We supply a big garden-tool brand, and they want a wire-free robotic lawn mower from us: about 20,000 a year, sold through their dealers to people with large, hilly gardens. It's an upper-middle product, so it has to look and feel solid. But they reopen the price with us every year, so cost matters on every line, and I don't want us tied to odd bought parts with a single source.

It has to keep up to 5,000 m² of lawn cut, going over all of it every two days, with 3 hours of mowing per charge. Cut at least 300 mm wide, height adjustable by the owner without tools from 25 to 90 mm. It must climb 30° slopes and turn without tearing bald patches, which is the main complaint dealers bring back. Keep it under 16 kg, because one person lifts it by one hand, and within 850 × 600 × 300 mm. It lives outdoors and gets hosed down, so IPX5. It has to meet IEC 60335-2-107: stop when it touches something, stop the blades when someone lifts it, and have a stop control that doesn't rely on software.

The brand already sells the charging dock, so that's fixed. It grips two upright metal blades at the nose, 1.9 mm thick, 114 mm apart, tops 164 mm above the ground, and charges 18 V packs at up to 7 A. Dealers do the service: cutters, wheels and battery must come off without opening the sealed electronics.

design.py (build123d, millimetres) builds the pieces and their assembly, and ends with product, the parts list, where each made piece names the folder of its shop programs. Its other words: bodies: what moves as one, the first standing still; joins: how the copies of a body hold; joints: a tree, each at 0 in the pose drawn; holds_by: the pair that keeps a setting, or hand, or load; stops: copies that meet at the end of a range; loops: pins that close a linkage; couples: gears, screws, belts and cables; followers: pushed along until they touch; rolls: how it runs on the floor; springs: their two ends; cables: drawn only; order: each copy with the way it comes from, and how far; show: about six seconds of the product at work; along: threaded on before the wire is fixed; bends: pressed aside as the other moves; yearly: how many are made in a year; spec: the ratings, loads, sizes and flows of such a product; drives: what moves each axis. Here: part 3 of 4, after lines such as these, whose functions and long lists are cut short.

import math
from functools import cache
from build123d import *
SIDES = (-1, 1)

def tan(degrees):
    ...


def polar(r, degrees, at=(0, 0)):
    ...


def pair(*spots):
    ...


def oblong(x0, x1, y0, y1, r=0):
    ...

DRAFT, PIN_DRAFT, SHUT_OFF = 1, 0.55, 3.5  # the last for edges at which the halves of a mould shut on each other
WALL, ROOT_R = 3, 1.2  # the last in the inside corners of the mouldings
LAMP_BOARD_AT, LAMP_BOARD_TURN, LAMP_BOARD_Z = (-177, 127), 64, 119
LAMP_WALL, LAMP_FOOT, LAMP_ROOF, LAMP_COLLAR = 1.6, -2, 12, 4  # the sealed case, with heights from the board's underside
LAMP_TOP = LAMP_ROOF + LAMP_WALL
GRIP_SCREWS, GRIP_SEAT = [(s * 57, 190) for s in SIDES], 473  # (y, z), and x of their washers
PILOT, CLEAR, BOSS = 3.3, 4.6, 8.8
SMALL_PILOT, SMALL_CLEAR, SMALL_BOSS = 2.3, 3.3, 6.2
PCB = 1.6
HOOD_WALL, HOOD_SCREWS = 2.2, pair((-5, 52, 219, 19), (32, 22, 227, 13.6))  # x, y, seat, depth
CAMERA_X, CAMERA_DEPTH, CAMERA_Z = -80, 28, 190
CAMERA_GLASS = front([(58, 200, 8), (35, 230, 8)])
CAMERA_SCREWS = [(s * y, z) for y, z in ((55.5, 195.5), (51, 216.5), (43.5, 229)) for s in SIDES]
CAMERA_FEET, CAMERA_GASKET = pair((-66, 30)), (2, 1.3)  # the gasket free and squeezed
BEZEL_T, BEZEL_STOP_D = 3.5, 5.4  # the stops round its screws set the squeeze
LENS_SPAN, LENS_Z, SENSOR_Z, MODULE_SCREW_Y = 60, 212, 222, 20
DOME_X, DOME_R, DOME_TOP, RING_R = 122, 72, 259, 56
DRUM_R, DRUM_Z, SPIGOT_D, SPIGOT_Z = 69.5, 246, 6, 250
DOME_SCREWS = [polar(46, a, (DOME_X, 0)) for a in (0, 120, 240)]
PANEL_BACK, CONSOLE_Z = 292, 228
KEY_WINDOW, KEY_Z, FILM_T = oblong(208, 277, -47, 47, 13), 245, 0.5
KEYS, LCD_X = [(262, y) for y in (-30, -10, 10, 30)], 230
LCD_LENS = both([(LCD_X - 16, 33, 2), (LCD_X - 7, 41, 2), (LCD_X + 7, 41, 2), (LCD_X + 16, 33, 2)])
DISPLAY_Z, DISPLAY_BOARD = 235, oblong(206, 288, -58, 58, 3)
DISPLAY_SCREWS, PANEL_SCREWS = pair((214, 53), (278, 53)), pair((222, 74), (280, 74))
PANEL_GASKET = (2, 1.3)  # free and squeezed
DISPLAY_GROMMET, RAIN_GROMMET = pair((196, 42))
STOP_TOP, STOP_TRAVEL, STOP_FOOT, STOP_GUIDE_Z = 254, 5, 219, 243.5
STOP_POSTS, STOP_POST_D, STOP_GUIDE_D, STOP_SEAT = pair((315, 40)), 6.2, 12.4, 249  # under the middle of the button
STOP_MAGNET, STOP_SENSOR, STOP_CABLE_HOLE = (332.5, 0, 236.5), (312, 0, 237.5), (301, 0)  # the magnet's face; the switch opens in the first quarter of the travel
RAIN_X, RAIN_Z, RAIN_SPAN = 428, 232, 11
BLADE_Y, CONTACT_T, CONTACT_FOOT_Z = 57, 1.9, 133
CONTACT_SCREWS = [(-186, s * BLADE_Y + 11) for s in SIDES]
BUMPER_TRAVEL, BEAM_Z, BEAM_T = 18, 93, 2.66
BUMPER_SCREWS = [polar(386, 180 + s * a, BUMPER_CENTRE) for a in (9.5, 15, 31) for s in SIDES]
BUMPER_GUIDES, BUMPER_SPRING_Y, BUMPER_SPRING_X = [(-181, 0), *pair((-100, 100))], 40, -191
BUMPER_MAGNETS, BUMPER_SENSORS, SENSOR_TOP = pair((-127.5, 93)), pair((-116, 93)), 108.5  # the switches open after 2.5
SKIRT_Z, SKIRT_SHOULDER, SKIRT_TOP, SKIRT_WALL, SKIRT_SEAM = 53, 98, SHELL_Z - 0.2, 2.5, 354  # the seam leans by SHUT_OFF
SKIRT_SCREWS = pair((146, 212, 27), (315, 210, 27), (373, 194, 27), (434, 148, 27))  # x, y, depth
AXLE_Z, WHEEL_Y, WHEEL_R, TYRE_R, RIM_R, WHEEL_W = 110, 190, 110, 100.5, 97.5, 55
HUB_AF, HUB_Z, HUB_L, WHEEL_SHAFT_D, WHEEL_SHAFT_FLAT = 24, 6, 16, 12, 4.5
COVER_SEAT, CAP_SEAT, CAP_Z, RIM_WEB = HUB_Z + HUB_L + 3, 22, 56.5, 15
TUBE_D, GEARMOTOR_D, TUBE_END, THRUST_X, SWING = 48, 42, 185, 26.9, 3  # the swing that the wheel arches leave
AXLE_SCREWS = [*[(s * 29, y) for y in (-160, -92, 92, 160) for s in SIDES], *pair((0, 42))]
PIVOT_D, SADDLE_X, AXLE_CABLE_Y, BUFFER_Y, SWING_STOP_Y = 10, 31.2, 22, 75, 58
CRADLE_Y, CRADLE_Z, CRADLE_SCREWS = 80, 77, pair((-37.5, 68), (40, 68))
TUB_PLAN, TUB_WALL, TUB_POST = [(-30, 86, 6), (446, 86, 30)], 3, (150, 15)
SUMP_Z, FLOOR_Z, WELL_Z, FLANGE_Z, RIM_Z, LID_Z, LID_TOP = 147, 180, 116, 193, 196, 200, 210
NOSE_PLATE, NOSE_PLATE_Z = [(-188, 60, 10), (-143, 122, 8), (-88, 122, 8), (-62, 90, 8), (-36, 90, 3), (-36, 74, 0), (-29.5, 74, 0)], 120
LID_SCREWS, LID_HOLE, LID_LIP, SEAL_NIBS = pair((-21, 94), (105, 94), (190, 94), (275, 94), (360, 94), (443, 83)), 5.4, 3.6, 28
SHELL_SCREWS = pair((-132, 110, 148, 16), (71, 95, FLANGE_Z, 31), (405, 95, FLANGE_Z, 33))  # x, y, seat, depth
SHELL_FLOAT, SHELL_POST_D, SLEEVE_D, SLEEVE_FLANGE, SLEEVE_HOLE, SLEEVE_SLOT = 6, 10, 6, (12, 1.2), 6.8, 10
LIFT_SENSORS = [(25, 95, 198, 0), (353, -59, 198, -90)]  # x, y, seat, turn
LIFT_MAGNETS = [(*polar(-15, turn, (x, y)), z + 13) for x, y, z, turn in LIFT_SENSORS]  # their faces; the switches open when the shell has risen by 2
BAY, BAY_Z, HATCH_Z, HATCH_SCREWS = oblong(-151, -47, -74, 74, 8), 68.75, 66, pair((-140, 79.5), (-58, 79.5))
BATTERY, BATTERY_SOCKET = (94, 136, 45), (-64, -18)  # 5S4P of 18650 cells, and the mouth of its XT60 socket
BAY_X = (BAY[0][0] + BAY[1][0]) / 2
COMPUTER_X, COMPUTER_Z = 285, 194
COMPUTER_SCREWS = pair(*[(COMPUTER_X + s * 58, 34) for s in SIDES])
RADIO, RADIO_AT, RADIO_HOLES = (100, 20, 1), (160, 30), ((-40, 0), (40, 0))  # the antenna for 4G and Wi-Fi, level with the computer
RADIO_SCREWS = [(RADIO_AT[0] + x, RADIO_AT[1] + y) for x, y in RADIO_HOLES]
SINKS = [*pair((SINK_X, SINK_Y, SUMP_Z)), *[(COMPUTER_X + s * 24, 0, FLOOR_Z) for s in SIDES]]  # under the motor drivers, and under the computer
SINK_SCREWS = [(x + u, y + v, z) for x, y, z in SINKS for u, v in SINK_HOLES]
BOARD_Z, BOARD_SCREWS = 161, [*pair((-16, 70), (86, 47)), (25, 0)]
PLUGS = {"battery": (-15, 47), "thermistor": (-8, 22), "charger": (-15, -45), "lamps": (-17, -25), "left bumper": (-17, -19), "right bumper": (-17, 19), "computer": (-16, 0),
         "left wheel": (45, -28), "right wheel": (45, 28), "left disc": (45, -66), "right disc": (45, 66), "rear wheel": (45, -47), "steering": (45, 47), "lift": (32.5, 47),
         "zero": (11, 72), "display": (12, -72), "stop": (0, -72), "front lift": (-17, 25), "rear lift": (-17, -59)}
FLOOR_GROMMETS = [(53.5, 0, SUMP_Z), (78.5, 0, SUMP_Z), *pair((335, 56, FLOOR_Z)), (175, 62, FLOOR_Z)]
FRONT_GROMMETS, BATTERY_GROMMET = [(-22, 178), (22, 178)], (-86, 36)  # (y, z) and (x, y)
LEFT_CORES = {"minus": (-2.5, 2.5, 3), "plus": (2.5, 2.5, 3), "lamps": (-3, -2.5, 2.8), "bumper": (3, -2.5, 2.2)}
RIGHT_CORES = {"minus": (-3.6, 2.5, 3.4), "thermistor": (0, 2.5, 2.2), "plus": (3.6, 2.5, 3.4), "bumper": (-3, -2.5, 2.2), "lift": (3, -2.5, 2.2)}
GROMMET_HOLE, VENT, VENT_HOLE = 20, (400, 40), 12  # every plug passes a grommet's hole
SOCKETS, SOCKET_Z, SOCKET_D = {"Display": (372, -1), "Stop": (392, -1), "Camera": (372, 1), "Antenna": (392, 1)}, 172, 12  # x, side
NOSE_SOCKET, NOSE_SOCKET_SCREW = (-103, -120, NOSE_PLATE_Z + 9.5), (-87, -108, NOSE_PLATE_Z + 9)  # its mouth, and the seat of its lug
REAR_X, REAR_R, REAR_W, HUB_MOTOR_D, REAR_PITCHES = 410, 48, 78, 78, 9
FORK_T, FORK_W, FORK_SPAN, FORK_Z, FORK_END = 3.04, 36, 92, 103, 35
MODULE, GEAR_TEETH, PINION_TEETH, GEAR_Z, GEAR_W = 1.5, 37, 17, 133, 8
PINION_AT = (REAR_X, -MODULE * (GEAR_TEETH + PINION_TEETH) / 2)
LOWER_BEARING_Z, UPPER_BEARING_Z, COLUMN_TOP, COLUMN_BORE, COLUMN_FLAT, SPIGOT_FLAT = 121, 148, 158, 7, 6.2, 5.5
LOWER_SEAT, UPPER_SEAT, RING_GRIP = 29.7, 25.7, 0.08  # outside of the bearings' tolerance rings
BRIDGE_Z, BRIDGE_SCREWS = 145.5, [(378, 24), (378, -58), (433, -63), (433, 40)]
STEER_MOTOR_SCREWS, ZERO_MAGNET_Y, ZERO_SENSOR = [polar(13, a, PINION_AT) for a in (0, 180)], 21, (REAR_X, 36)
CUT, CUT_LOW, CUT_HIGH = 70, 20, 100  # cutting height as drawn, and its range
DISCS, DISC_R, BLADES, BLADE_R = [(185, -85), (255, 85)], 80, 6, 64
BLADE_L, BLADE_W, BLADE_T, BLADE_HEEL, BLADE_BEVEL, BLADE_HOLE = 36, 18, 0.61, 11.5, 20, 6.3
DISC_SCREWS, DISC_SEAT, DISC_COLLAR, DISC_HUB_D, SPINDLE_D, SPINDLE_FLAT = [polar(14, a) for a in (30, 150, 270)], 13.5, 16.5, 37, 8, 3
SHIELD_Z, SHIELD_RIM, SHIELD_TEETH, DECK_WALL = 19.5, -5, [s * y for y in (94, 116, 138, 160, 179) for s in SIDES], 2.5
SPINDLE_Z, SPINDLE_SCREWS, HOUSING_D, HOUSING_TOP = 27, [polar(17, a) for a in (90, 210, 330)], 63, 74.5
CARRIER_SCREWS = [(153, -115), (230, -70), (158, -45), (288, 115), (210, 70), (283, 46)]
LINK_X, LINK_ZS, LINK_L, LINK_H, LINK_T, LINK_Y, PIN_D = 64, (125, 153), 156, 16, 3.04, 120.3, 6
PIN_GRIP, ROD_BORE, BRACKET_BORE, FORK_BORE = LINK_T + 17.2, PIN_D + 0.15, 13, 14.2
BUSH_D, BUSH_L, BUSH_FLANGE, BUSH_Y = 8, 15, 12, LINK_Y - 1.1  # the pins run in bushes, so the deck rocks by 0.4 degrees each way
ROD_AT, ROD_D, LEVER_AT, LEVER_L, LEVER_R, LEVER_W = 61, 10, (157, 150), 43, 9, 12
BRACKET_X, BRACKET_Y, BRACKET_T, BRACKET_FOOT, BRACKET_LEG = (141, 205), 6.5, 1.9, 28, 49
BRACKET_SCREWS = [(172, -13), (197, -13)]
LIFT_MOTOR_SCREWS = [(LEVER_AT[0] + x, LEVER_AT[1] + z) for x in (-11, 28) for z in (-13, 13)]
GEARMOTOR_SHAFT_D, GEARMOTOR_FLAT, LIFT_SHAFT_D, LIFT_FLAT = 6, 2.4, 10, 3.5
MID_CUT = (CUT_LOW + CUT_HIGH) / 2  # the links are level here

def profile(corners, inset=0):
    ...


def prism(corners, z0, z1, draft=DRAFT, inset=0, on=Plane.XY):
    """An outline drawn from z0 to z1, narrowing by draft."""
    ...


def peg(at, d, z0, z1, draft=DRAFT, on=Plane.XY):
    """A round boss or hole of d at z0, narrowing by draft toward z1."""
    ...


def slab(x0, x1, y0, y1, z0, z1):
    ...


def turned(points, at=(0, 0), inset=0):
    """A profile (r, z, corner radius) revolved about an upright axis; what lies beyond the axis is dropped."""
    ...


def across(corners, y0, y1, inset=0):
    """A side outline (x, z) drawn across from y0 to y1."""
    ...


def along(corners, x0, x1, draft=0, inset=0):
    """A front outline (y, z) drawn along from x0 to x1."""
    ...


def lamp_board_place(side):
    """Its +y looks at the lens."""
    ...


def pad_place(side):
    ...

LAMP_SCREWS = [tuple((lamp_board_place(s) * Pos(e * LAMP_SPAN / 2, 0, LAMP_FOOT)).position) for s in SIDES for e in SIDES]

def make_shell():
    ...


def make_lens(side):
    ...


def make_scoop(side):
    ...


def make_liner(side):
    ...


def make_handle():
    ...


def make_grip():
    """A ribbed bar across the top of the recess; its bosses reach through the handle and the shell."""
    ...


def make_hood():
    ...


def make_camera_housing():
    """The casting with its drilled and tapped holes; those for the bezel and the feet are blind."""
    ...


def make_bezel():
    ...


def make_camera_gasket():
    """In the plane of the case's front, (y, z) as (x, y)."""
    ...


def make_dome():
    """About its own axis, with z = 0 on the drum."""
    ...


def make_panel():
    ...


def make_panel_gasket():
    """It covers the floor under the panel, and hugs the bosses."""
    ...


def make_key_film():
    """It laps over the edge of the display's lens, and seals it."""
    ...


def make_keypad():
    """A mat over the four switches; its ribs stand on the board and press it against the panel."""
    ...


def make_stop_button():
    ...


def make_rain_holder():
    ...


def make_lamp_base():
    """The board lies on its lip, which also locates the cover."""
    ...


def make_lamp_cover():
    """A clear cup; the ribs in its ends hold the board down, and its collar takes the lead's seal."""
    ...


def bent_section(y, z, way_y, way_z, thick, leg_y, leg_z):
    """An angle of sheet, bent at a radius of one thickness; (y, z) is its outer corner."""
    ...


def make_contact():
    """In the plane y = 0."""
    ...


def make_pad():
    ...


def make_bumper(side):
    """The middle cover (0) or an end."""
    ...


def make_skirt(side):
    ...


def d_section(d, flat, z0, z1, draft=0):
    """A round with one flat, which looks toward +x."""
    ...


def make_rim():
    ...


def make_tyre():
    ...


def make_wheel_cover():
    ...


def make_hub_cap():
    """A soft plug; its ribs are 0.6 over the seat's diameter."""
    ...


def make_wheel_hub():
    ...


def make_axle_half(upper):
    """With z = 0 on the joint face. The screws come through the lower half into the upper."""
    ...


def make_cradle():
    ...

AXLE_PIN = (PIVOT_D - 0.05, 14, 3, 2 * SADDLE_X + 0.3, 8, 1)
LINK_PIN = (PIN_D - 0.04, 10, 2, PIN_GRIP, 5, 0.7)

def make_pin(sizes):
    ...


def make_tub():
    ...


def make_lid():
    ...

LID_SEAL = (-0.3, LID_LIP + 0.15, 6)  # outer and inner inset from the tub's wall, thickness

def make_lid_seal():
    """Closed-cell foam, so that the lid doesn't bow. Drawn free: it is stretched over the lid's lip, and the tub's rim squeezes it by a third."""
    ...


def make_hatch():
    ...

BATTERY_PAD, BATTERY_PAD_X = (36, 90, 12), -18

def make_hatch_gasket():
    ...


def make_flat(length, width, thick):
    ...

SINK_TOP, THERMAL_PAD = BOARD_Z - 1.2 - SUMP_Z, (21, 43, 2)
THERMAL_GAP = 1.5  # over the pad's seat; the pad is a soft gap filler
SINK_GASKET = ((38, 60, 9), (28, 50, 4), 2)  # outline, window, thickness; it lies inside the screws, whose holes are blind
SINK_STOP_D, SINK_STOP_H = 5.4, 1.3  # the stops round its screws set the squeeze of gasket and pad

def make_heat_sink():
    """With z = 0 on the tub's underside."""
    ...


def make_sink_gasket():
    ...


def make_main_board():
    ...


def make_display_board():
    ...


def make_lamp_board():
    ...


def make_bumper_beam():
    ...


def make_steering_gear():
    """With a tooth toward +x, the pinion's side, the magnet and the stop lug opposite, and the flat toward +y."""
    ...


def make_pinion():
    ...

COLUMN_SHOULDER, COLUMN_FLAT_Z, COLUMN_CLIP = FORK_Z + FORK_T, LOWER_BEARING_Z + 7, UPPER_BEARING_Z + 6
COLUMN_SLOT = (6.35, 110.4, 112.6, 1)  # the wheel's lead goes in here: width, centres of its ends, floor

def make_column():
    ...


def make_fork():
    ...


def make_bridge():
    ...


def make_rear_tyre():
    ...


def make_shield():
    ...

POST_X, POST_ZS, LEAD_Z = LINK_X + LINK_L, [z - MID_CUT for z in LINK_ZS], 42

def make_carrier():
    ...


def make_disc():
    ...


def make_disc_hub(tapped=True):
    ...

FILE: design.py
@cache
def make_blade():
    """About its pivot, pointing along +x; both long edges are ground."""
    flat = BLADE_W / 2 - BLADE_T / tan(BLADE_BEVEL)
    with BuildPart() as blade:
        with BuildSketch(Plane.YZ.offset(-BLADE_HEEL)):
            Polygon((-BLADE_W / 2, 0), (BLADE_W / 2, 0), (flat, BLADE_T), (-flat, BLADE_T), align=None)
        extrude(amount=BLADE_L)
        Cylinder(BLADE_HOLE / 2, 4, mode=Mode.SUBTRACT)
    return blade.part


LINK_HOLES = ((0, PIN_D), (ROD_AT, ROD_BORE), (LINK_L, PIN_D))  # those for the pins are reamed


@cache
def make_link():
    with BuildPart() as link:
        with BuildSketch():
            with Locations((LINK_L / 2, 0)):
                SlotCenterToCenter(LINK_L, LINK_H)
            for x, d in LINK_HOLES:
                with Locations((x, 0)):
                    Circle(d / 2, mode=Mode.SUBTRACT)
        extrude(amount=LINK_T)
    return link.part


ROD_TIP = LINK_Y + LINK_T + 2.8
ROD_END = [(ROD_D / 2, LINK_Y), (PIN_D / 2, LINK_Y), (PIN_D / 2, ROD_TIP - 0.5), (PIN_D / 2 - 0.5, ROD_TIP), (0, ROD_TIP)]


@cache
def make_lift_rod():
    with BuildPart() as rod:
        with BuildSketch(Plane.XZ):
            add(profile([*ROD_END, *[(r, -z) for r, z in reversed(ROD_END)]]))
        revolve(axis=Axis.Z)
    return rod.part


@cache
def make_lift_lever():
    """Pointing along +x; the rod lies on its +y face."""
    with BuildPart() as lever:
        with BuildSketch():
            add(profile([(-LEVER_R, LEVER_R, LEVER_R - 0.5), (-LEVER_R, -LEVER_R - 1.5, LEVER_R - 0.5), (LEVER_L, 1, 2), (LEVER_L, LEVER_R, 2)]))
        extrude(amount=LEVER_W)
        add(d_section(LIFT_SHAFT_D + 0.04, LIFT_FLAT + 0.03, 0, LEVER_W), mode=Mode.SUBTRACT)
    return lever.part


@cache
def make_lift_bracket():
    face = BRACKET_Y + BRACKET_T
    with BuildPart() as bracket:
        add(along(bent_section(face, FLOOR_Z, -1, -1, BRACKET_T, BRACKET_FOOT, BRACKET_LEG), *BRACKET_X))
        add([peg(LEVER_AT, BRACKET_BORE, 0, -20, 0, Plane.XZ), *[peg(at, 3.4, 0, -20, 0, Plane.XZ) for at in LIFT_MOTOR_SCREWS],
             *[peg(at, CLEAR, 170, 190, 0) for at in BRACKET_SCREWS]], mode=Mode.SUBTRACT)
    return bracket.part


# ---------------------------------------------------------------- springs and bought parts
BUMPER_SPRING = (12, 1.1, BAY[0][0] - 1.56 - BUMPER_SPRING_X)  # outside, wire, fitted length
STOP_SPRING = (15, 0.9, STOP_SEAT - CONSOLE_Z)


@cache
def make_ring(bore, outside, high):
    with BuildPart() as ring:
        with BuildSketch():
            Circle(outside / 2)
            Circle(bore / 2, mode=Mode.SUBTRACT)
        extrude(amount=high)
    return ring.part


def make_spring(outside, wire, length):
    return make_ring(outside - 2 * wire, outside, length)


@cache
def make_round(*points):
    with BuildPart() as piece:
        with BuildSketch(Plane.XZ):
            add(profile(points))
        revolve(axis=Axis.Z)
    return piece.part


def pan_head(d, head, high, shank):
    with BuildPart() as screw:
        add(turned([(0, high), (head * 0.3, high), (head / 2, high * 0.55), (head / 2, 0), (d / 2, 0), *shank]))
        with Locations((0, 0, high)):
            Box(head * 0.5, head * 0.12, high, mode=Mode.SUBTRACT)
            Box(head * 0.12, head * 0.5, high, mode=Mode.SUBTRACT)
    return screw.part


@cache
def make_tapping(d, length):
    return pan_head(d, round(1.9 * d, 1), 0.83 * d, [(d / 2, 0.8 * d - length), (0.1 * d, -length), (0, -length)])


@cache
def make_screw(d, length):
    """ISO 7045."""
    return pan_head(d, *{3: (5.6, 2.4), 4: (8, 3.1)}[d], [(d / 2, 0.12 * d - length), (0.38 * d, -length), (0, -length)])


@cache
def make_blade_screw():
    return pan_head(6, 10, 2.4, [(3, -1.5), (2, -1.5), (2, -6.5), (1.6, -7), (0, -7)])


@cache
def make_nut(d, af, high, collar=0):
    with BuildPart() as nut:
        with BuildSketch():
            RegularPolygon(af / 2, 6, major_radius=False)
        extrude(amount=high)
        if collar:
            add(peg((0, 0), af - 0.8, high, high + collar, 20))
        Cylinder(d / 2, 30, mode=Mode.SUBTRACT)
    return nut.part


@cache
def make_clip(groove, outside, thick):
    """DIN 6799, open toward +x."""
    with BuildPart() as clip:
        with BuildSketch():
            Circle(outside / 2)
            Circle(groove / 2, mode=Mode.SUBTRACT)
            Polygon((0, -0.42 * groove), (outside, -0.7 * groove), (outside, 0.7 * groove), (0, 0.42 * groove), align=None, mode=Mode.SUBTRACT)
        extrude(amount=thick)
    return clip.part


def tapped(spots, d, z0, z1):
    return [peg(at, d, z0, z1, 0) for at in spots]


def threads(spots, d, pitch, z0, z1, male=False):
    return [{"male": male, "d": d, "pitch": pitch, "from": [*at, z0], "to": [*at, z1]} for at in spots]


@cache
def make_wheel_gearmotor():
    """In the wheel's frame: motor, planetary gearbox, square flange and seal boss."""
    with BuildPart() as case:
        add(turned([(0, -118), (20, -118, 2), (20, -66), (GEARMOTOR_D / 2, -66), (GEARMOTOR_D / 2, -4), (12, -4), (12, 3), (7.6, 3), (7.6, -12), (0, -12)]))
        add(prism(oblong(-23.8, 23.8, -23.8, 23.8, 4), -16.9, -11.1, 0).cut(peg((0, 0), 20, -12, 0, 0)))
    return case.part


@cache
def make_wheel_shaft():
    with BuildPart() as shaft:
        add([peg((0, 0), 15, -11.9, HUB_Z, 0), d_section(WHEEL_SHAFT_D, WHEEL_SHAFT_FLAT, HUB_Z, HUB_Z + HUB_L - 0.5), peg((0, 0), 8, HUB_Z, 41, 0)])
    return shaft.part


LIFT_HOLES, LIFT_DEPTH = [(x - LEVER_AT[0], LEVER_AT[1] - z) for x, z in LIFT_MOTOR_SCREWS], 33
STEER_HOLES = [(x - PINION_AT[0], y - PINION_AT[1]) for x, y in STEER_MOTOR_SCREWS]


@cache
def make_lift_gearmotor():
    """Like all the small motors: the face at z = 0, the shaft toward -z."""
    with BuildPart() as case:
        add([prism(oblong(-17, 35, -20, 20, 3), 0, LIFT_DEPTH, 0), peg((0, LIFT_DEPTH / 2), 31, 34, 77, 0, Plane.YZ)])
        add([*tapped(LIFT_HOLES, 3, 0, 7), peg((0, 0), LIFT_SHAFT_D + 0.2, 0, 10, 0)], mode=Mode.SUBTRACT)
    return case.part


@cache
def make_steering_gearmotor():
    with BuildPart() as case:
        add(turned([(0, 52), (14, 52, 1), (14, 26), (16, 26), (16, 0), (6, 0), (6, -2), (3.1, -2), (3.1, 10), (0, 10)]))
        add(tapped(STEER_HOLES, 3, 0, 7), mode=Mode.SUBTRACT)
    return case.part


@cache
def make_cutting_motor():
    with BuildPart() as case:
        add(turned([(0, 43), (26, 43, 3), (26, 0), (5.1, 0), (5.1, 12), (0, 12)]))
        add(tapped(SPINDLE_SCREWS, 4, 0, 8), mode=Mode.SUBTRACT)
    return case.part


@cache
def make_motor_shaft(journal, d, flat, shoulder, end, thread):
    """Round down to its shoulder, then with a flat, and tapped in its end."""
    with BuildPart() as shaft:
        add([peg((0, 0), journal, 9.9, -shoulder, 0), d_section(d, flat, -end, -shoulder)])
        add(tapped([(0, 0)], thread, -end, 9 - end), mode=Mode.SUBTRACT)
    return shaft.part


LEVER_GAP = BRACKET_T + 3.5
LIFT_SHAFT = (LIFT_SHAFT_D, LIFT_SHAFT_D, LIFT_FLAT, LEVER_GAP, LEVER_GAP + LEVER_W - 0.2, 4)
STEER_FACE = BRIDGE_Z + 3
STEER_SHAFT = (GEARMOTOR_SHAFT_D, GEARMOTOR_SHAFT_D, GEARMOTOR_FLAT, STEER_FACE - GEAR_Z - GEAR_W - 1, STEER_FACE - GEAR_Z + 0.8, 3)
CUTTING_SHAFT = (10, SPINDLE_D, SPINDLE_FLAT, 1, SPINDLE_Z - DISC_SEAT - 0.2, 4)


AXLE_END = FORK_SPAN / 2 + 11.5


@cache
def make_hub_axle():
    y = FORK_SPAN / 2
    with BuildPart() as axle:
        add(peg((0, 0), 10, -AXLE_END, AXLE_END, 0) & slab(-4, 4, -6, 6, -60, 60))
        add([peg((0, 0), 16, -y, y, 0), peg((0, 0), 60, -25, 25, 0)])
    return axle.part


def make_hub_shell():
    r, y = HUB_MOTOR_D / 2, REAR_W / 2 - 1
    return make_round((8.1, -y), (r, -y, 1), (r, y, 1), (8.1, y), (8.1, 25.1), (30.5, 25.1), (30.5, -25.1), (8.1, -25.1))


@cache
def make_block(length, width, high, r, holes=(), d=0):
    with BuildPart() as block:
        with BuildSketch():
            RectangleRounded(length, width, r)
            if holes:
                with Locations(*holes):
                    Circle(d / 2, mode=Mode.SUBTRACT)
        extrude(amount=high)
    return block.part


COMPUTER_SOCKETS = {"main board": (-1, -20), "radio": (-1, 20), "antenna": (1, 4), "camera": (1, 18)}  # end, y
COMPUTER_END, COMPUTER_SOCKET_Z = 51, 7


@cache
def make_computer():
    """Its base plate takes the heat; a keyed socket stands out of its ends for each lead."""
    with BuildPart() as computer:
        add([make_block(126, 78, 2, 3, tuple((x - COMPUTER_X, y) for x, y in COMPUTER_SCREWS), SMALL_CLEAR), prism(oblong(-COMPUTER_END, COMPUTER_END, -38, 38, 3), 2, 12, 0)])
        for end, y in COMPUTER_SOCKETS.values():
            mouth = [(y - 4, COMPUTER_SOCKET_Z - 3), (y + 4, COMPUTER_SOCKET_Z - 3), (y + 4, COMPUTER_SOCKET_Z + 1.5), (y + 2.5, COMPUTER_SOCKET_Z + 3), (y - 4, COMPUTER_SOCKET_Z + 3)]
            add(along(oblong(y - 5, y + 5, 2, 11), end * COMPUTER_END, end * (COMPUTER_END + 6)).cut(along(mouth, end * COMPUTER_END, end * (COMPUTER_END + 6))))
    return computer.part


@cache
def make_camera_module():
    """z runs forward from the case's back wall, y is up from the lenses."""
    top = SENSOR_Z - LENS_Z
    with BuildPart() as module:
        add(prism(oblong(-42, 42, -10, 15, 7), 0, 14, 0))
        add([*[peg((s * LENS_SPAN / 2, 0), 17, 14, 25, 0) for s in SIDES], peg((-7, top), 10, 14, 25, 0), slab(2, 9, top - 5, top + 5, 14, 24)])
        add([peg((s * LENS_SPAN / 2, 0), 13, 25, 23.5, 60) for s in SIDES], mode=Mode.SUBTRACT)
        add(tapped([(s * MODULE_SCREW_Y, 0) for s in SIDES], 3, 0, 6), mode=Mode.SUBTRACT)
    return module.part


@cache
def make_camera_glass():
    with BuildPart() as glass:
        add(along(CAMERA_GLASS, CAMERA_X - 1.45, CAMERA_X - BEZEL_T + 0.05, inset=0.4))
    return glass.part


@cache
def make_sensor():
    """A potted Hall switch; its screw is at the origin, its head toward -x."""
    with BuildPart() as sensor:
        add(prism(oblong(-18, 4, -4.5, 4.5, 2), 0, 6, 0))
        Cylinder(SMALL_CLEAR / 2, 20, mode=Mode.SUBTRACT)
    return sensor.part


BRUSH_Y, BRUSH_TUFTS = SKIRT_SCREWS[1][1], ((64, 106), (78, 109), (92, 112))  # height and tip of each row


@cache
def make_brush():
    at, land = (SKIRT_SCREWS[0][0], 0), SKIRT_TOP - SKIRT_WALL
    with BuildPart() as brush:
        add([slab(125, 135, -15, 15, 57, 98), slab(125, at[0] + 7, -11, 11, 96, 98), peg(at, 9, 98, land, 0)])
        add([peg((v, z), 7, 126, tip, -6, Plane.YZ) for z, tip in BRUSH_TUFTS for v in (-11, 0, 11)])
        add(peg(at, CLEAR, 90, 110, 0), mode=Mode.SUBTRACT)
    return brush.part


def make_grommet():
    """Its groove begins at z = 0, above the lip that is pushed through. It is slit to go round its lead, and the membrane's hole stretches."""
    r = GROMMET_HOLE / 2
    return make_round((1.2, 1.9), (1.2, 1.1), (r - 2, 1.1), (r - 2, -2.5), (r - 0.3, -2.5), (r + 0.7, -0.5), (r + 0.7, 0), (r, 0), (r, 3), (r + 2, 3), (r + 2, 4.5, 0.7), (r - 2, 4.5), (r - 2, 1.9))


@cache
def make_harness_grommet(*cores):
    """The same outside, but solid, with a hole a fifth under each core (x, y, diameter)."""
    with BuildPart() as grommet:
        add([make_grommet(), peg((0, 0), GROMMET_HOLE - 3.6, 0, 3, 0)])
        add([peg(at, 0.8 * at[2], -1, 4, 0) for at in cores], mode=Mode.SUBTRACT)
    return grommet.part


SOCKET_TAIL, SOCKET_MOUTH, PLUG_TAIL = -12, 11, 34


def make_socket():
    """z runs outward from the wall; the O-ring lies under its flange."""
    r = SOCKET_D / 2
    return make_round((0, SOCKET_TAIL), (r, SOCKET_TAIL), (r, 0), (7.8, 0), (7.8, 2), (r, 2), (r, SOCKET_MOUTH), (4.1, SOCKET_MOUTH), (4.1, 3), (0, 3))


def make_plug():
    """In its socket's frame, with the coupling nut screwed home."""
    r = SOCKET_D / 2
    return make_round((0, 4), (4, 4), (4, SOCKET_MOUTH), (r, SOCKET_MOUTH), (r, 3), (7.25, 3), (7.25, 16), (r, 16), (r, 26), (3.2, PLUG_TAIL), (0, PLUG_TAIL))


NOSE_PLUG_NOSE, NOSE_SOCKET_L, NOSE_PLUG_L = [(-8, -4, 1), (8, -4, 1), (8, 2, 1), (6, 4, 1), (-8, 4, 1)], 24, 20


@cache
def make_nose_socket():
    """Its mouth is at the origin and looks toward -y."""
    x, y, z = Vector(NOSE_SOCKET_SCREW) - Vector(NOSE_SOCKET)
    with BuildPart() as socket:
        add([across(oblong(-10, 10, -6.5, 6.5, 1.5), 0, NOSE_SOCKET_L), prism(oblong(8, x + 4, y - 4, y + 4, 1.5), z, z + 2, 0)])
        add([across(NOSE_PLUG_NOSE, 0, 10.5), peg((x, y), SMALL_CLEAR, z, z + 2, 0)], mode=Mode.SUBTRACT)
    return socket.part


@cache
def make_nose_plug():
    with BuildPart() as plug:
        add([across(oblong(-10, 10, -6, 6, 1.5), 0, -NOSE_PLUG_L), across(NOSE_PLUG_NOSE, 0, 10, -0.02)])
    return plug.part


def make_sleeve():
    """z = 0 on its post; it runs toward -z."""
    end, (flange, thick) = -3 - SHELL_FLOAT, SLEEVE_FLANGE
    return make_round((2.2, 0), (SLEEVE_D / 2, 0), (SLEEVE_D / 2, end), (flange / 2, end), (flange / 2, end - thick), (2.2, end - thick))


def make_link_bush():
    bore, r = PIN_D / 2 + 0.01, BUSH_D / 2
    return make_round((bore, 1), (BUSH_FLANGE / 2, 1), (BUSH_FLANGE / 2, 0), (r, 0), (r, 0.5 - BUSH_L), (r - 0.3, -BUSH_L), (bore, -BUSH_L))


def make_vent():
    return make_round((0, 4), (4, 4), (4, -2.5), (5.7, -2.5), (6.7, -0.5), (6.7, 0), (6, 0), (6, 3), (8, 3), (8, 6, 1), (0, 6))


def make_buffer():
    """A ring grips its socket; the cone is the axle's spring."""
    return make_round((0, 0), (5.6, 0), (5.9, -1), (6.3, -2), (5.9, -3), (5.9, -4.5), (3.5, AXLE_Z + TUBE_D / 2 - SUMP_Z - 0.3), (0, AXLE_Z + TUBE_D / 2 - SUMP_Z - 0.3))


def make_cable_seal(lead, bore, length):
    """Drawn free: the rubber between lead and bore is squeezed by about a quarter."""
    return make_round((lead / 2 - 0.2, 0), (bore / 2 + 0.3, 0), (bore / 2 + 0.3, -length), (lead / 2 - 0.2, -length))


@cache
def make_column_bush():
    """It lines the column's slot; z runs outward from the column's axis."""
    width, z0, z1, _ = COLUMN_SLOT
    with BuildPart() as bush:
        with BuildSketch(Plane.XY.offset(5)):
            SlotCenterToCenter(z1 - z0, width + 0.3)
            SlotCenterToCenter(z1 - z0 + 0.4, 4.4, mode=Mode.SUBTRACT)
        extrude(amount=5)
    return bush.part


PLUG_NOSE, XT60_PITCH, XT30_PITCH = oblong(-6.5, 6.5, -2.7, 2.7, 1), 7.2, 5  # the nose of an XT60 plug


@cache
def make_battery():
    """Its protection board and its socket lie on top; the socket looks toward -y."""
    x, y, top = BATTERY_SOCKET[0] - BAY_X, BATTERY_SOCKET[1], BATTERY[2]
    with BuildPart() as battery:
        add([make_block(*BATTERY, 6), Pos(BATTERY_PAD_X, 0) * make_block(38, 94, top + 1, 3), slab(x - 8, x + 8, y, y + 16, top - 1, top + 8)])
        add(Pos(x, y, top + 4.1) * prism(PLUG_NOSE, 1, -7.5, 0, on=Plane.XZ), mode=Mode.SUBTRACT)
    return battery.part


@cache
def make_battery_plug():
    with BuildPart() as plug:
        add([prism(oblong(-8, 8, -4, 4, 1), 0, 9, 0), prism(PLUG_NOSE, 0, -7, 0, -0.02)])
    return plug.part


@cache
def make_ring_terminal():
    """Its barrel points toward -x."""
    with BuildPart() as terminal:
        add([peg((0, 0), 5.7, 0, 0.6, 0), slab(-6, 0, -1.4, 1.4, 0, 0.6), peg((0, 1.5), 3, -5, -10, 0, Plane.YZ)])
        Cylinder(1.6, 4, mode=Mode.SUBTRACT)
    return terminal.part


@cache
def make_lcd():
    with BuildPart() as lcd:
        add([prism(oblong(LCD_X - 11, LCD_X + 11, -31, 31, 1), DISPLAY_Z + PCB, KEY_Z - 2, 0), prism(LCD_LENS, KEY_Z - 2, KEY_Z, 0)])
    return lcd.part


def make_bush():
    return make_round((PIVOT_D / 2 + 0.02, 1), (9, 1), (9, 0), (PIVOT_D / 2 + 1, 0), (PIVOT_D / 2 + 1, -12), (PIVOT_D / 2 + 0.02, -12))


# ---------------------------------------------------------------- places
def down(at, z):
    return Location((at[0], at[1], z))


def up(at, z):
    return Location((at[0], at[1], z), (180, 0, 0))


def facing(at, z_dir, x_dir):
    return Plane(at, x_dir=x_dir, z_dir=z_dir).location


def link_angle(cut):
    return math.degrees(math.asin((cut - MID_CUT) / LINK_L))


def on_link(length, z, cut=CUT):
    """(x, z) of a hole of the link whose front pin is at height z."""
    return polar(length, link_angle(cut), (LINK_X, z))


def lever_angle(cut):
    """How far the lift lever points above the level when the rod lies on it."""
    x, z = on_link(ROD_AT, LINK_ZS[1], cut)
    ahead, above = LEVER_AT[0] - x, z - LEVER_AT[1]
    return math.degrees(math.atan2(above, ahead) - math.asin((LEVER_R + ROD_D / 2) / math.hypot(ahead, above)))


HERE = Location()
AXLE = Location((0, 0, AXLE_Z))
WHEELS = [facing((0, s * WHEEL_Y, AXLE_Z), (0, s, 0), (-s, 0, 0)) for s in SIDES]
REAR_WHEEL = facing((REAR_X, 0, REAR_R), (0, -1, 0), (1, 0, 0))
DECK_SHIFT = on_link(LINK_L, 0)[0] - POST_X
DECK = Location((DECK_SHIFT, 0, CUT))
SPINDLES = [DECK * Pos(*at) for at in DISCS]
BLADE_PLACES = [spindle * Rot(0, 0, 360 / BLADES * k) * Pos(BLADE_R, 0) for spindle in SPINDLES for k in range(BLADES)]
LINK_WAY = (math.cos(math.radians(link_angle(CUT))), 0, math.sin(math.radians(link_angle(CUT))))
LEVER_WAY = (-math.cos(math.radians(lever_angle(CUT))), 0, math.sin(math.radians(lever_angle(CUT))))
PIVOTS = [(*on_link(length, z), s) for length in (0, LINK_L) for z in LINK_ZS[::-1] for s in SIDES]  # x, z, side
ROD_X, ROD_Z = on_link(ROD_AT, LINK_ZS[1])
LIFT_FACE = (LEVER_AT[0], BRACKET_Y + BRACKET_T, LEVER_AT[1])
LIFT_SHAFT_PLACE = facing(LIFT_FACE, (0, 1, 0), LEVER_WAY)
BACK_X = CAMERA_X + CAMERA_DEPTH
PIN_HEAD_Y = LINK_Y + LINK_T + 0.3
BEZEL = Pos(-CAMERA_GASKET[1], 0)
PLUG_Z = HATCH_Z + BATTERY[2] + 4.1
SOCKET_WAYS = {name: Vector(0, s, -tan(DRAFT)).normalized() for name, (_, s) in SOCKETS.items()}  # square to the drafted wall
SOCKET_PLACES = {name: facing((x, s * (TUB_PLAN[0][1] - (FLANGE_Z - SOCKET_Z) * tan(DRAFT)), SOCKET_Z), SOCKET_WAYS[name], (1, 0, 0)) for name, (x, s) in SOCKETS.items()}
BATTERY_CORES = [(-y, 0, d) for y, _, d in list(RIGHT_CORES.values())[:3]]
RAIN_CORES = [(0, s * 1.5, 1.4) for s in SIDES]

if __name__ == "__main__":
    big, long, small, tiny = make_tapping(4.2, 13), make_tapping(2.9, 13), make_tapping(2.9, 9.5), make_tapping(2.9, 8)
    magnet, grommet, sensor = make_round((0, 0), (3, 0), (3, 3), (0, 3)), make_grommet(), make_sensor()
    assembly = Compound(children=[
        HERE * make_tub(),  # Tub-1
        *[down(at, at[2]) * grommet for at in FLOOR_GROMMETS],  # Grommet
        facing((-29.8, *FRONT_GROMMETS[0]), (1, 0, 0), (0, 1, 0)) * make_harness_grommet(*LEFT_CORES.values()),  # Left harness grommet-1
        facing((-29.8, *FRONT_GROMMETS[1]), (1, 0, 0), (0, 1, 0)) * make_harness_grommet(*RIGHT_CORES.values()),  # Right harness grommet-1
        down(BATTERY_GROMMET, NOSE_PLATE_Z) * make_harness_grommet(*BATTERY_CORES),  # Battery grommet-1
        down(DISPLAY_GROMMET, CONSOLE_Z - WALL) * grommet,  # Grommet-6
        down(RAIN_GROMMET, CONSOLE_Z - WALL) * make_harness_grommet(*RAIN_CORES),  # Rain grommet-1
        SOCKET_PLACES["Display"] * make_socket(),  # Display socket-1
        SOCKET_PLACES["Stop"] * make_socket(),  # Stop socket-1
        SOCKET_PLACES["Camera"] * make_socket(),  # Camera socket-1
        SOCKET_PLACES["Antenna"] * make_socket(),  # Antenna socket-1
        *[place * up((0, 0), -TUB_WALL) * make_nut(SOCKET_D, 14, 3) for place in SOCKET_PLACES.values()],  # Socket nut
        SOCKET_PLACES["Display"] * make_plug(),  # Display plug-1
        SOCKET_PLACES["Stop"] * make_plug(),  # Stop plug-1
        SOCKET_PLACES["Camera"] * make_plug(),  # Camera plug-1
        SOCKET_PLACES["Antenna"] * make_plug(),  # Antenna plug-1
        Location(NOSE_SOCKET) * make_nose_socket(),  # Nose socket-1
        down(NOSE_SOCKET_SCREW, NOSE_SOCKET_SCREW[2] + 2) * small,  # Socket screw-1
        Location(NOSE_SOCKET) * make_nose_plug(),  # Nose plug-1
        down(VENT, LID_TOP - TUB_WALL) * make_vent(),  # Vent-1
        *[down((0, s * BUFFER_Y), SUMP_Z) * make_buffer() for s in SIDES],  # Buffer
        *[down(at, at[2] - (SINK_STOP_H + SINK_GASKET[2]) / 2) * make_sink_gasket() for at in SINKS],  # Sink gasket
        *[down(at, at[2]) * make_heat_sink() for at in SINKS],  # Heat sink
        *[up(at, at[2] - 3.8) * small for at in SINK_SCREWS],  # Sink screw
        *[down(at, at[2] + BOARD_Z - SUMP_Z - (THERMAL_GAP + THERMAL_PAD[2]) / 2) * make_flat(*THERMAL_PAD) for at in SINKS],  # Thermal pad
        down((0, 0), BOARD_Z) * make_main_board(),  # Main board-1
        *[down(at, BOARD_Z + PCB) * small for at in BOARD_SCREWS],  # Board screw
        down((COMPUTER_X, 0), COMPUTER_Z) * make_computer(),  # Computer-1
        *[down(at, COMPUTER_Z + 2) * small for at in COMPUTER_SCREWS],  # Computer screw
        down(RADIO_AT, COMPUTER_Z) * make_block(*RADIO, 2, RADIO_HOLES, SMALL_CLEAR),  # Radio antenna-1
        *[down(at, COMPUTER_Z + RADIO[2]) * small for at in RADIO_SCREWS],  # Radio screw
        HERE * make_lid(),  # Lid-1
        down((0, 0), (RIM_Z + LID_Z - LID_SEAL[2]) / 2) * make_lid_seal(),  # Lid seal-1
        *[down(at, LID_Z + 3) * big for at in LID_SCREWS],  # Lid screw
        down((BAY_X, 0), HATCH_Z) * make_battery(),  # Battery-1
        facing((*BATTERY_SOCKET, PLUG_Z), (0, -1, 0), (1, 0, 0)) * make_battery_plug(),  # Battery plug-1
        down((BAY_X + BATTERY_PAD_X, 0), HATCH_Z + BATTERY[2] - 1) * make_flat(*BATTERY_PAD),  # Battery pad-1
        down((0, 0), HATCH_Z) * make_hatch_gasket(),  # Hatch gasket-1
        HERE * make_hatch(),  # Hatch-1
        *[up(at, HATCH_Z - 2.8) * big for at in HATCH_SCREWS],  # Hatch screw

        AXLE * make_axle_half(True),  # Upper axle half-1
        up((0, 0), AXLE_Z) * make_axle_half(False),  # Lower axle half-1
        *[up(at, AXLE_Z - 3) * big for at in AXLE_SCREWS],  # Axle screw
        *[facing((s * THRUST_X, 0, AXLE_Z), (s, 0, 0), (0, 1, 0)) * make_bush() for s in SIDES],  # Pivot bush
        facing((-SADDLE_X - 0.15, 0, AXLE_Z), (-1, 0, 0), (0, 1, 0)) * make_pin(AXLE_PIN),  # Axle pin-1
        facing((SADDLE_X + 0.17, 0, AXLE_Z), (1, 0, 0), (0, 0, -1)) * make_clip(8, 16, 1),  # Axle clip-1
        HERE * make_cradle(),  # Cradle-1
        *[up(at, AXLE_Z - 3) * big for at in CRADLE_SCREWS],  # Cradle screw
        *[place * make_wheel_gearmotor() for place in WHEELS],  # Wheel gearmotor
        *[place * make_wheel_shaft() for place in WHEELS],  # Wheel shaft
        *[place * make_wheel_hub() for place in WHEELS],  # Wheel hub
        *[place * make_rim() for place in WHEELS],  # Rim
        *[place * make_tyre() for place in WHEELS],  # Tyre
        *[place * make_wheel_cover() for place in WHEELS],  # Wheel cover
        *[place * Pos(0, 0, COVER_SEAT + 2.5) * make_ring(8.4, 16, 1.6) for place in WHEELS],  # Wheel washer
        *[place * Pos(0, 0, COVER_SEAT + 4.1) * make_nut(8, 13, 6.8, 2.4) for place in WHEELS],  # Wheel nut
        *[place * make_hub_cap() for place in WHEELS],  # Hub cap

        down((REAR_X, 0), WELL_Z) * make_round((8.9, 0), (15, 0), (15, 5), (11, 5), (11, 4.5), (8.9, 4.5)),  # Column seal-1
        down((REAR_X, 0), LOWER_BEARING_Z) * make_ring(28 - RING_GRIP, LOWER_SEAT, 7),  # Lower tolerance ring-1
        down((REAR_X, 0), UPPER_BEARING_Z) * make_ring(24 - RING_GRIP, UPPER_SEAT, 6),  # Upper tolerance ring-1
        down((REAR_X, 0), LOWER_BEARING_Z) * make_ring(19.3, 28, 7),  # Lower bearing outer-1
        down((REAR_X, 0), LOWER_BEARING_Z) * make_ring(15, 19.2, 7),  # Lower bearing inner-1
        down((REAR_X, 0), UPPER_BEARING_Z) * make_ring(15.9, 24, 6),  # Upper bearing outer-1
        down((REAR_X, 0), UPPER_BEARING_Z) * make_ring(12, 15.8, 6),  # Upper bearing inner-1
        Location((REAR_X, 0, 0), (0, 0, -90)) * make_column(),  # Column-1
        down((REAR_X, 0), COLUMN_CLIP + 0.05) * make_clip(10, 20, 1.2),  # Column clip-1
        down((REAR_X, 0), COLUMN_TOP - 0.5) * make_cable_seal(4, COLUMN_BORE, 8),  # Cable seal-1
        facing((REAR_X, 0, (COLUMN_SLOT[1] + COLUMN_SLOT[2]) / 2), (1, 0, 0), (0, 0, 1)) * make_column_bush(),  # Column bush-1
        down((REAR_X, 0), 0) * make_fork(),  # Fork-1
        Location((REAR_X, 0, 0), (0, 0, -90)) * make_steering_gear(),  # Steering gear-1
        down((REAR_X, ZERO_MAGNET_Y), GEAR_Z + GEAR_W - 3) * magnet,  # Zero magnet-1
        HERE * make_bridge(),  # Steering bridge-1
        *[down(at, STEER_FACE) * big for at in BRIDGE_SCREWS],  # Bridge screw
        Location((*ZERO_SENSOR, STEER_FACE), (0, 0, 90)) * sensor,  # Zero sensor-1
        down(ZERO_SENSOR, STEER_FACE + 6) * long,  # Sensor screw-1
        down(PINION_AT, STEER_FACE) * make_steering_gearmotor(),  # Steering gearmotor-1
        *[up(at, BRIDGE_Z) * make_screw(3, 8) for at in STEER_MOTOR_SCREWS],  # Steering motor screw
        Location((*PINION_AT, STEER_FACE), (0, 0, -90)) * make_motor_shaft(*STEER_SHAFT),  # Steering shaft-1
        Location((*PINION_AT, 0), (0, 0, -90)) * make_pinion(),  # Pinion-1
        up(PINION_AT, GEAR_Z - 1) * make_ring(3.2, 9, 0.8),  # Shaft washer-1
        up(PINION_AT, GEAR_Z - 1.8) * make_screw(3, 8),  # Shaft screw-1
        REAR_WHEEL * make_hub_axle(),  # Hub motor axle-1
        REAR_WHEEL * make_hub_shell(),  # Hub motor shell-1
        REAR_WHEEL * make_rear_tyre(),  # Rear tyre-1
        *[facing((REAR_X, s * (FORK_SPAN / 2 + FORK_T), REAR_R), (0, s, 0), (1, 0, 0)) * make_ring(10.7, 21, 2) for s in SIDES],  # Fork washer
        *[facing((REAR_X, s * (FORK_SPAN / 2 + FORK_T + 2), REAR_R), (0, s, 0), (1, 0, 0)) * make_nut(10, 16, 5) for s in SIDES],  # Fork nut

        *[facing((LINK_X, s * LINK_Y, z), (0, s, 0), LINK_WAY) * make_link() for z in LINK_ZS[::-1] for s in SIDES],  # Deck link
        *[facing((x, s * BUSH_Y, z), (0, s, 0), (1, 0, 0)) * make_link_bush() for x, z, s in PIVOTS],  # Link bush

        *[facing((x, s * PIN_HEAD_Y, z), (0, s, 0), (1, 0, 0)) * make_pin(LINK_PIN) for x, z, s in PIVOTS],  # Link pin
        *[facing((x, s * (PIN_HEAD_Y - PIN_GRIP - 0.02), z), (0, -s, 0), (0, 0, 1 if x < ROD_X else -1)) * make_clip(5, 11, 0.7) for x, z, s in PIVOTS],  # Link clip
        facing((ROD_X, 0, ROD_Z), (0, 1, 0), (1, 0, 0)) * make_lift_rod(),  # Lift rod-1
        HERE * make_lift_bracket(),  # Lift bracket-1
        *[up(at, FLOOR_Z - BRACKET_T) * big for at in BRACKET_SCREWS],  # Bracket screw
        facing(LIFT_FACE, (0, 1, 0), (1, 0, 0)) * make_lift_gearmotor(),  # Lift gearmotor-1
        *[facing((x, BRACKET_Y, z), (0, -1, 0), (1, 0, 0)) * make_screw(3, 8) for x, z in LIFT_MOTOR_SCREWS],  # Lift motor screw
        LIFT_SHAFT_PLACE * make_motor_shaft(*LIFT_SHAFT),  # Lift shaft-1
        LIFT_SHAFT_PLACE * Pos(0, 0, -LEVER_GAP - LEVER_W) * make_lift_lever(),  # Lift lever-1
        LIFT_SHAFT_PLACE * up((0, 0), -LEVER_GAP - LEVER_W) * make_ring(4.3, 12, 1),  # Lever washer-1
        LIFT_SHAFT_PLACE * up((0, 0), -LEVER_GAP - LEVER_W - 1) * make_screw(4, 8),  # Lever screw-1
        DECK * make_shield(),  # Deck shield-1
        DECK * make_carrier(),  # Deck carrier-1
        *[DECK * up(at, SHIELD_Z - DECK_WALL) * big for at in CARRIER_SCREWS],  # Carrier screw
        *[place * Pos(0, 0, SPINDLE_Z) * make_cutting_motor() for place in SPINDLES],  # Cutting motor
        *[place * up(at, SPINDLE_Z - DECK_WALL * 1.2) * make_screw(4, 8) for place in SPINDLES for at in SPINDLE_SCREWS],  # Cutting motor screw
        *[place * Pos(0, 0, SPINDLE_Z) * make_motor_shaft(*CUTTING_SHAFT) for place in SPINDLES],  # Cutting shaft
        *[place * make_disc_hub() for place in SPINDLES],  # Disc hub
        *[place * up((0, 0), DISC_SEAT) * make_ring(4.3, 12, 1) for place in SPINDLES],  # Hub washer
        *[place * up((0, 0), DISC_SEAT - 1) * make_screw(4, 8) for place in SPINDLES],  # Hub screw
        *[place * make_disc() for place in SPINDLES],  # Disc
        *[place * up(at, DISC_SEAT - 2.5) * make_screw(4, 8) for place in SPINDLES for at in DISC_SCREWS],  # Disc screw
        *[place * up((0, 0), 1.2) * make_round((2, 0), (2.5, 0), (2.5, -6), (2, -6)) for place in BLADE_PLACES],  # Blade insert
        *[place * make_blade() for place in BLADE_PLACES],  # Blade
        *[place * up((0, 0), -0.3) * make_blade_screw() for place in BLADE_PLACES],  # Blade screw

        HERE * make_shell(),  # Shell-1
        *[down(at, at[2]) * make_sleeve() for at in SHELL_SCREWS],  # Shell sleeve
        *[up(at, at[2] - 3 - SHELL_FLOAT - SLEEVE_FLANGE[1]) * make_tapping(4.2, 22) for at in SHELL_SCREWS],  # Shell screw
        *[down(at, at[2]) * magnet for at in LIFT_MAGNETS],  # Lift magnet
        HERE * make_lens(-1),  # Left lens-1
        HERE * make_lens(1),  # Right lens-1
        *[lamp_board_place(s) * make_lamp_board() for s in SIDES],  # Lamp board
        *[lamp_board_place(s) * make_lamp_base() for s in SIDES],  # Lamp base
        *[lamp_board_place(s) * make_lamp_cover() for s in SIDES],  # Lamp cover
        *[lamp_board_place(s) * Pos(0, 0, LAMP_TOP) * make_cable_seal(2.8, 6, LAMP_COLLAR) for s in SIDES],  # Lamp seal
        *[up(at, at[2] - 2) * small for at in LAMP_SCREWS],  # Lamp screw
        HERE * make_scoop(-1),  # Left scoop-1
        HERE * make_scoop(1),  # Right scoop-1
        HERE * make_liner(-1),  # Left arch liner-1
        HERE * make_liner(1),  # Right arch liner-1
        HERE * make_handle(),  # Handle-1
        HERE * make_grip(),  # Grip-1
        *[facing((GRIP_SEAT, y, z), (-1, 0, 0), (0, 1, 0)) * make_ring(4.3, 20, 1.25) for y, z in GRIP_SCREWS],  # Grip washer
        *[facing((GRIP_SEAT - 1.25, y, z), (-1, 0, 0), (0, 1, 0)) * big for y, z in GRIP_SCREWS],  # Grip screw
        *[pad_place(s) * make_pad() for s in SIDES],  # Contact pad
        *[Pos(0, s * BLADE_Y) * make_contact() for s in SIDES],  # Charging blade
        *[up(at, CONTACT_FOOT_Z) * small for at in CONTACT_SCREWS],  # Contact screw
        HERE * make_camera_housing(),  # Camera case-1
        facing((BACK_X - 2.5, 0, LENS_Z), (-1, 0, 0), (0, -1, 0)) * make_camera_module(),  # Camera module-1
        *[facing((BACK_X, s * MODULE_SCREW_Y, LENS_Z), (1, 0, 0), (0, 1, 0)) * make_ring(3.2, 7, 0.5) for s in SIDES],  # Sealing washer
        *[facing((BACK_X + 0.5, s * MODULE_SCREW_Y, LENS_Z), (1, 0, 0), (0, 1, 0)) * make_screw(3, 8) for s in SIDES],  # Module screw
        facing((BACK_X + 2.1, 0, LENS_Z), (1, 0, 0), (0, 1, 0)) * make_cable_seal(2.8, 6, 4),  # Camera seal-1
        facing((CAMERA_X - sum(CAMERA_GASKET) / 2, 0, 0), (1, 0, 0), (0, 1, 0)) * make_camera_gasket(),  # Camera gasket-1
        BEZEL * make_bezel(),  # Camera bezel-1
        BEZEL * make_camera_glass(),  # Camera glass-1
        *[BEZEL * facing((CAMERA_X - BEZEL_T, y, z), (-1, 0, 0), (0, 1, 0)) * make_screw(3, 10) for y, z in CAMERA_SCREWS],  # Bezel screw
        *[up(at, CAMERA_Z - WALL) * make_screw(3, 8) for at in CAMERA_FEET],  # Camera screw
        HERE * make_hood(),  # Hood-1
        *[up(at, at[2]) * long for at in HOOD_SCREWS],  # Hood screw
        down((DOME_X, 0), DRUM_Z) * make_ring(SPIGOT_D + 0.2, 70, 8),  # Antenna-1
        down((DOME_X, 0), DRUM_Z) * make_dome(),  # Dome-1
        *[up(at, DRUM_Z - WALL) * small for at in DOME_SCREWS],  # Dome screw
        HERE * make_panel(),  # Panel-1
        down((0, 0), CONSOLE_Z + (PANEL_GASKET[1] - PANEL_GASKET[0]) / 2) * make_panel_gasket(),  # Panel gasket-1
        down((0, 0), KEY_Z) * make_key_film(),  # Key film-1
        down((0, 0), DISPLAY_Z) * make_display_board(),  # Display board-1
        HERE * make_lcd(),  # LCD-1
        HERE * make_keypad(),  # Keypad-1
        *[up(at, DISPLAY_Z) * tiny for at in DISPLAY_SCREWS],  # Display screw
        *[up(at, CONSOLE_Z - WALL) * small for at in PANEL_SCREWS],  # Panel screw
        HERE * make_stop_button(),  # Stop button-1
        facing(STOP_MAGNET, (1, 0, 0), (0, 1, 0)) * magnet,  # Stop magnet-1
        *[down(at, CONSOLE_Z) * make_spring(*STOP_SPRING) for at in STOP_POSTS],  # Stop spring
        *[up(at, STOP_FOOT) * make_ring(3.2, 9, 0.8) for at in STOP_POSTS],  # Stop washer
        *[up(at, STOP_FOOT - 0.8) * small for at in STOP_POSTS],  # Stop screw
        HERE * make_rain_holder(),  # Rain sensor-1
        *[down(at, RAIN_Z + 3.5) * make_screw(3, 12) for at in pair((RAIN_X, RAIN_SPAN / 2))],  # Rain electrode
        *[up(at, RAIN_Z - WALL) * make_ring_terminal() for at in pair((RAIN_X, RAIN_SPAN / 2))],  # Ring terminal
        *[up(at, RAIN_Z - WALL - 0.6) * make_nut(3, 5.5, 2.4, 1.6) for at in pair((RAIN_X, RAIN_SPAN / 2))],  # Electrode nut

        HERE * make_skirt(-1),  # Left skirt-1
        HERE * make_skirt(1),  # Right skirt-1
        HERE * make_skirt(0),  # Tail skirt-1
        *[up(at, SKIRT_TOP - SKIRT_WALL) * big for at in SKIRT_SCREWS[2:]],  # Skirt screw
        *[Pos(0, s * BRUSH_Y) * make_brush() for s in SIDES],  # Wheel brush
        *[up(at, 96) * make_tapping(4.2, 22) for at in SKIRT_SCREWS[:2]],  # Brush screw
        down((0, 0), BEAM_Z) * make_bumper_beam(),  # Bumper beam-1
        HERE * make_bumper(0),  # Middle bumper-1
        HERE * make_bumper(-1),  # Left bumper-1
        HERE * make_bumper(1),  # Right bumper-1
        *[up(at, BEAM_Z) * big for at in BUMPER_SCREWS],  # Bumper screw
        *[down(at, BEAM_Z + BEAM_T) * magnet for at in BUMPER_MAGNETS],  # Bumper magnet
        *[facing((BUMPER_SPRING_X, s * BUMPER_SPRING_Y, BEAM_Z + BEAM_T / 2), (1, 0, 0), (0, 1, 0)) * make_spring(*BUMPER_SPRING) for s in SIDES],  # Bumper spring
        *[up(at, BEAM_Z - 0.25) * make_ring(4.3, 20, 1.25) for at in BUMPER_GUIDES],  # Guide washer
        *[up(at, BEAM_Z - 1.5) * big for at in BUMPER_GUIDES],  # Guide screw
        *[down(at, SENSOR_TOP - 6) * sensor for at in BUMPER_SENSORS],  # Bumper sensor
        *[up(at, SENSOR_TOP - 6) * long for at in BUMPER_SENSORS],  # Sensor screw
        Location(STOP_SENSOR, (0, 0, 180)) * sensor,  # Stop sensor-1
        down(STOP_SENSOR, STOP_SENSOR[2] + 6) * long,  # Sensor screw-4
        *[Location((x, y, z), (0, 0, turn)) * sensor for x, y, z, turn in LIFT_SENSORS],  # Lift sensor
        *[down(at, at[2] + 6) * long for at in LIFT_SENSORS],  # Lift sensor screw
    ])


# ---------------------------------------------------------------- product
def copies(name, *numbers):
    """Copies 1 to n, or from the first number to the second."""
    return [f"{name}-{k}" for k in range(numbers[0] if len(numbers) > 1 else 1, numbers[-1] + 1)]


def made(folder, material, finish, **more):
    return {"folder": folder, "material": material, "finish": finish, **more}


def bought(name, finish=None, grams=None, **more):
    return {"bought": name, **({"finish": finish} if finish else {}), **({"grams": grams} if grams else {}), **more}


def put(names, way=None, travel=40):
    return {"put": [names] if isinstance(names, str) else names, **({"from": way, "travel": travel} if way else {})}


def group(name, way, travel, *steps):
    return [{"group": name, "steps": list(steps)}, put("@" + name, way, travel)]


def hinge(name, on, moves, at, axis, **more):
    return {"name": name, "type": "hinge", "on": on, "moves": moves, "at": list(at), "axis": axis, **more}


def cable(d, *corners, finish="black rubber"):
    """A run through corners (x, y, z), each rounded to 3.2 diameters; a body's name among them carries the corners after it."""
    body, spots = "frame", []
    for corner in corners:
        if isinstance(corner, str):
            body = corner
        else:
            spots.append((body, Vector(corner)))
    ways = [(b - a).normalized() for (_, a), (_, b) in zip(spots, spots[1:])]
    through = [(*spots[0], ways[0])]
    for (body, spot), come, go in zip(spots[1:], ways, ways[1:]):
        leg = max(3.2 * d * tan(come.get_angle(go) / 2), 1)
        through += [(body, spot - come * leg, come), (body, spot + go * leg, go)]
    through.append((*spots[-1], ways[-1]))
    return {"d": d, "finish": finish, "through": [[body, [round(v, 2) for v in spot], [round(v, 3) for v in way]] for body, spot, way in through]}


def to_plug(name, z):
    """The last two corners of a lead that comes in at height z."""
    return [(*PLUGS[name], z), (*PLUGS[name], BOARD_Z + PCB + 4)]


def through_front(side, core, x0, x1):
    """The corners before and behind a front grommet."""
    y, z, _ = (LEFT_CORES if side < 0 else RIGHT_CORES)[core]
    return [(x, side * FRONT_GROMMETS[1][0] + y, FRONT_GROMMETS[1][1] + z) for x in (x0, x1)]


def power_lead(plug, side, pole, pitch, *corners):
    """A core from the nose; it loops over into its pole of an upright plug."""
    core, (x, y) = "plus" if pole > 0 else "minus", PLUGS[plug]
    before, behind = through_front(side, core, -44, -8 + 3 * pole * side)
    return cable((LEFT_CORES if side < 0 else RIGHT_CORES)[core][2], *corners, before, behind, (*behind[:2], 203), *[(x, y + pole * pitch / 2, z) for z in (203, BOARD_Z + PCB + 4)],
                 finish="red rubber" if pole > 0 else "black rubber")


def thin_lead(plug, side, core, *corners):
    """A lead from the nose to the socket behind its hole in the grommet."""
    return cable((LEFT_CORES if side < 0 else RIGHT_CORES)[core][2], *corners, *through_front(side, core, -40 if core != "thermistor" else -44, PLUGS[plug][0]), (*PLUGS[plug], BOARD_Z + PCB + 3.5))


def from_battery(pole):
    """The loop on top of the pack lets it come out far enough to be unplugged; the thermistor's lead is pole 0."""
    shift = pole * XT60_PITCH / 2
    x, far, grommet = BATTERY_SOCKET[0] + shift, -60 - shift, (BATTERY_GROMMET[0] - shift, BATTERY_GROMMET[1])
    return [(x, BATTERY_SOCKET[1] - 9, PLUG_Z), (x, far, PLUG_Z), (grommet[0] - 8, far, PLUG_Z - 2), (*grommet, PLUG_Z - 2), (*grommet, 150 + shift)]


def from_bumper(side):
    (x, y), z = BUMPER_SENSORS[1], SENSOR_TOP - 3
    return [(x + 4, side * y, z), (-78, side * (y - 5), z), (-55, side * 104, SENSOR_TOP), (-55, side * 104, 164), (-52, side * 50, 164), (-40, side * 19, 157)]


def from_nose_socket(shift):
    x, y, z = NOSE_SOCKET
    return [(x + shift, y + NOSE_SOCKET_L, z), (x + shift, -82, z), (x + shift, -62, 151)]


def from_nose_plug(shift, z):
    """A lead of the shell; its bow lets the plug come off and the shell float."""
    x, y, low = NOSE_SOCKET
    return [(x + shift, y - NOSE_PLUG_L, low), (x + shift, y - NOSE_PLUG_L - 12, low), "shell", (x + shift, y - NOSE_PLUG_L - 12, z)]


def to_lamp(side):
    return [(LAMP_BOARD_AT[0], side * LAMP_BOARD_AT[1], LAMP_BOARD_Z + z) for z in (LAMP_TOP + 9, PCB + 0.5)]


def on_socket(name, *heights):
    """Corners on the axis of a socket in the steering well."""
    return [tuple((SOCKET_PLACES[name] * Pos(0, 0, z)).position) for z in heights]


def to_socket(name, lane):
    """Back along the lid at y = lane, over its edge and down into the plug."""
    (x, side), (bend, tail) = SOCKETS[name], on_socket(name, PLUG_TAIL + 13, PLUG_TAIL)
    return [(x - 20, side * lane, 214), (x, side * 104, 214), (*bend[:2], 198), "frame", bend, tail]


def to_computer(name):
    end, y = COMPUTER_SOCKETS[name]
    return [(COMPUTER_X + end * (COMPUTER_END + way), y, COMPUTER_Z + COMPUTER_SOCKET_Z) for way in (18, 0.5)]
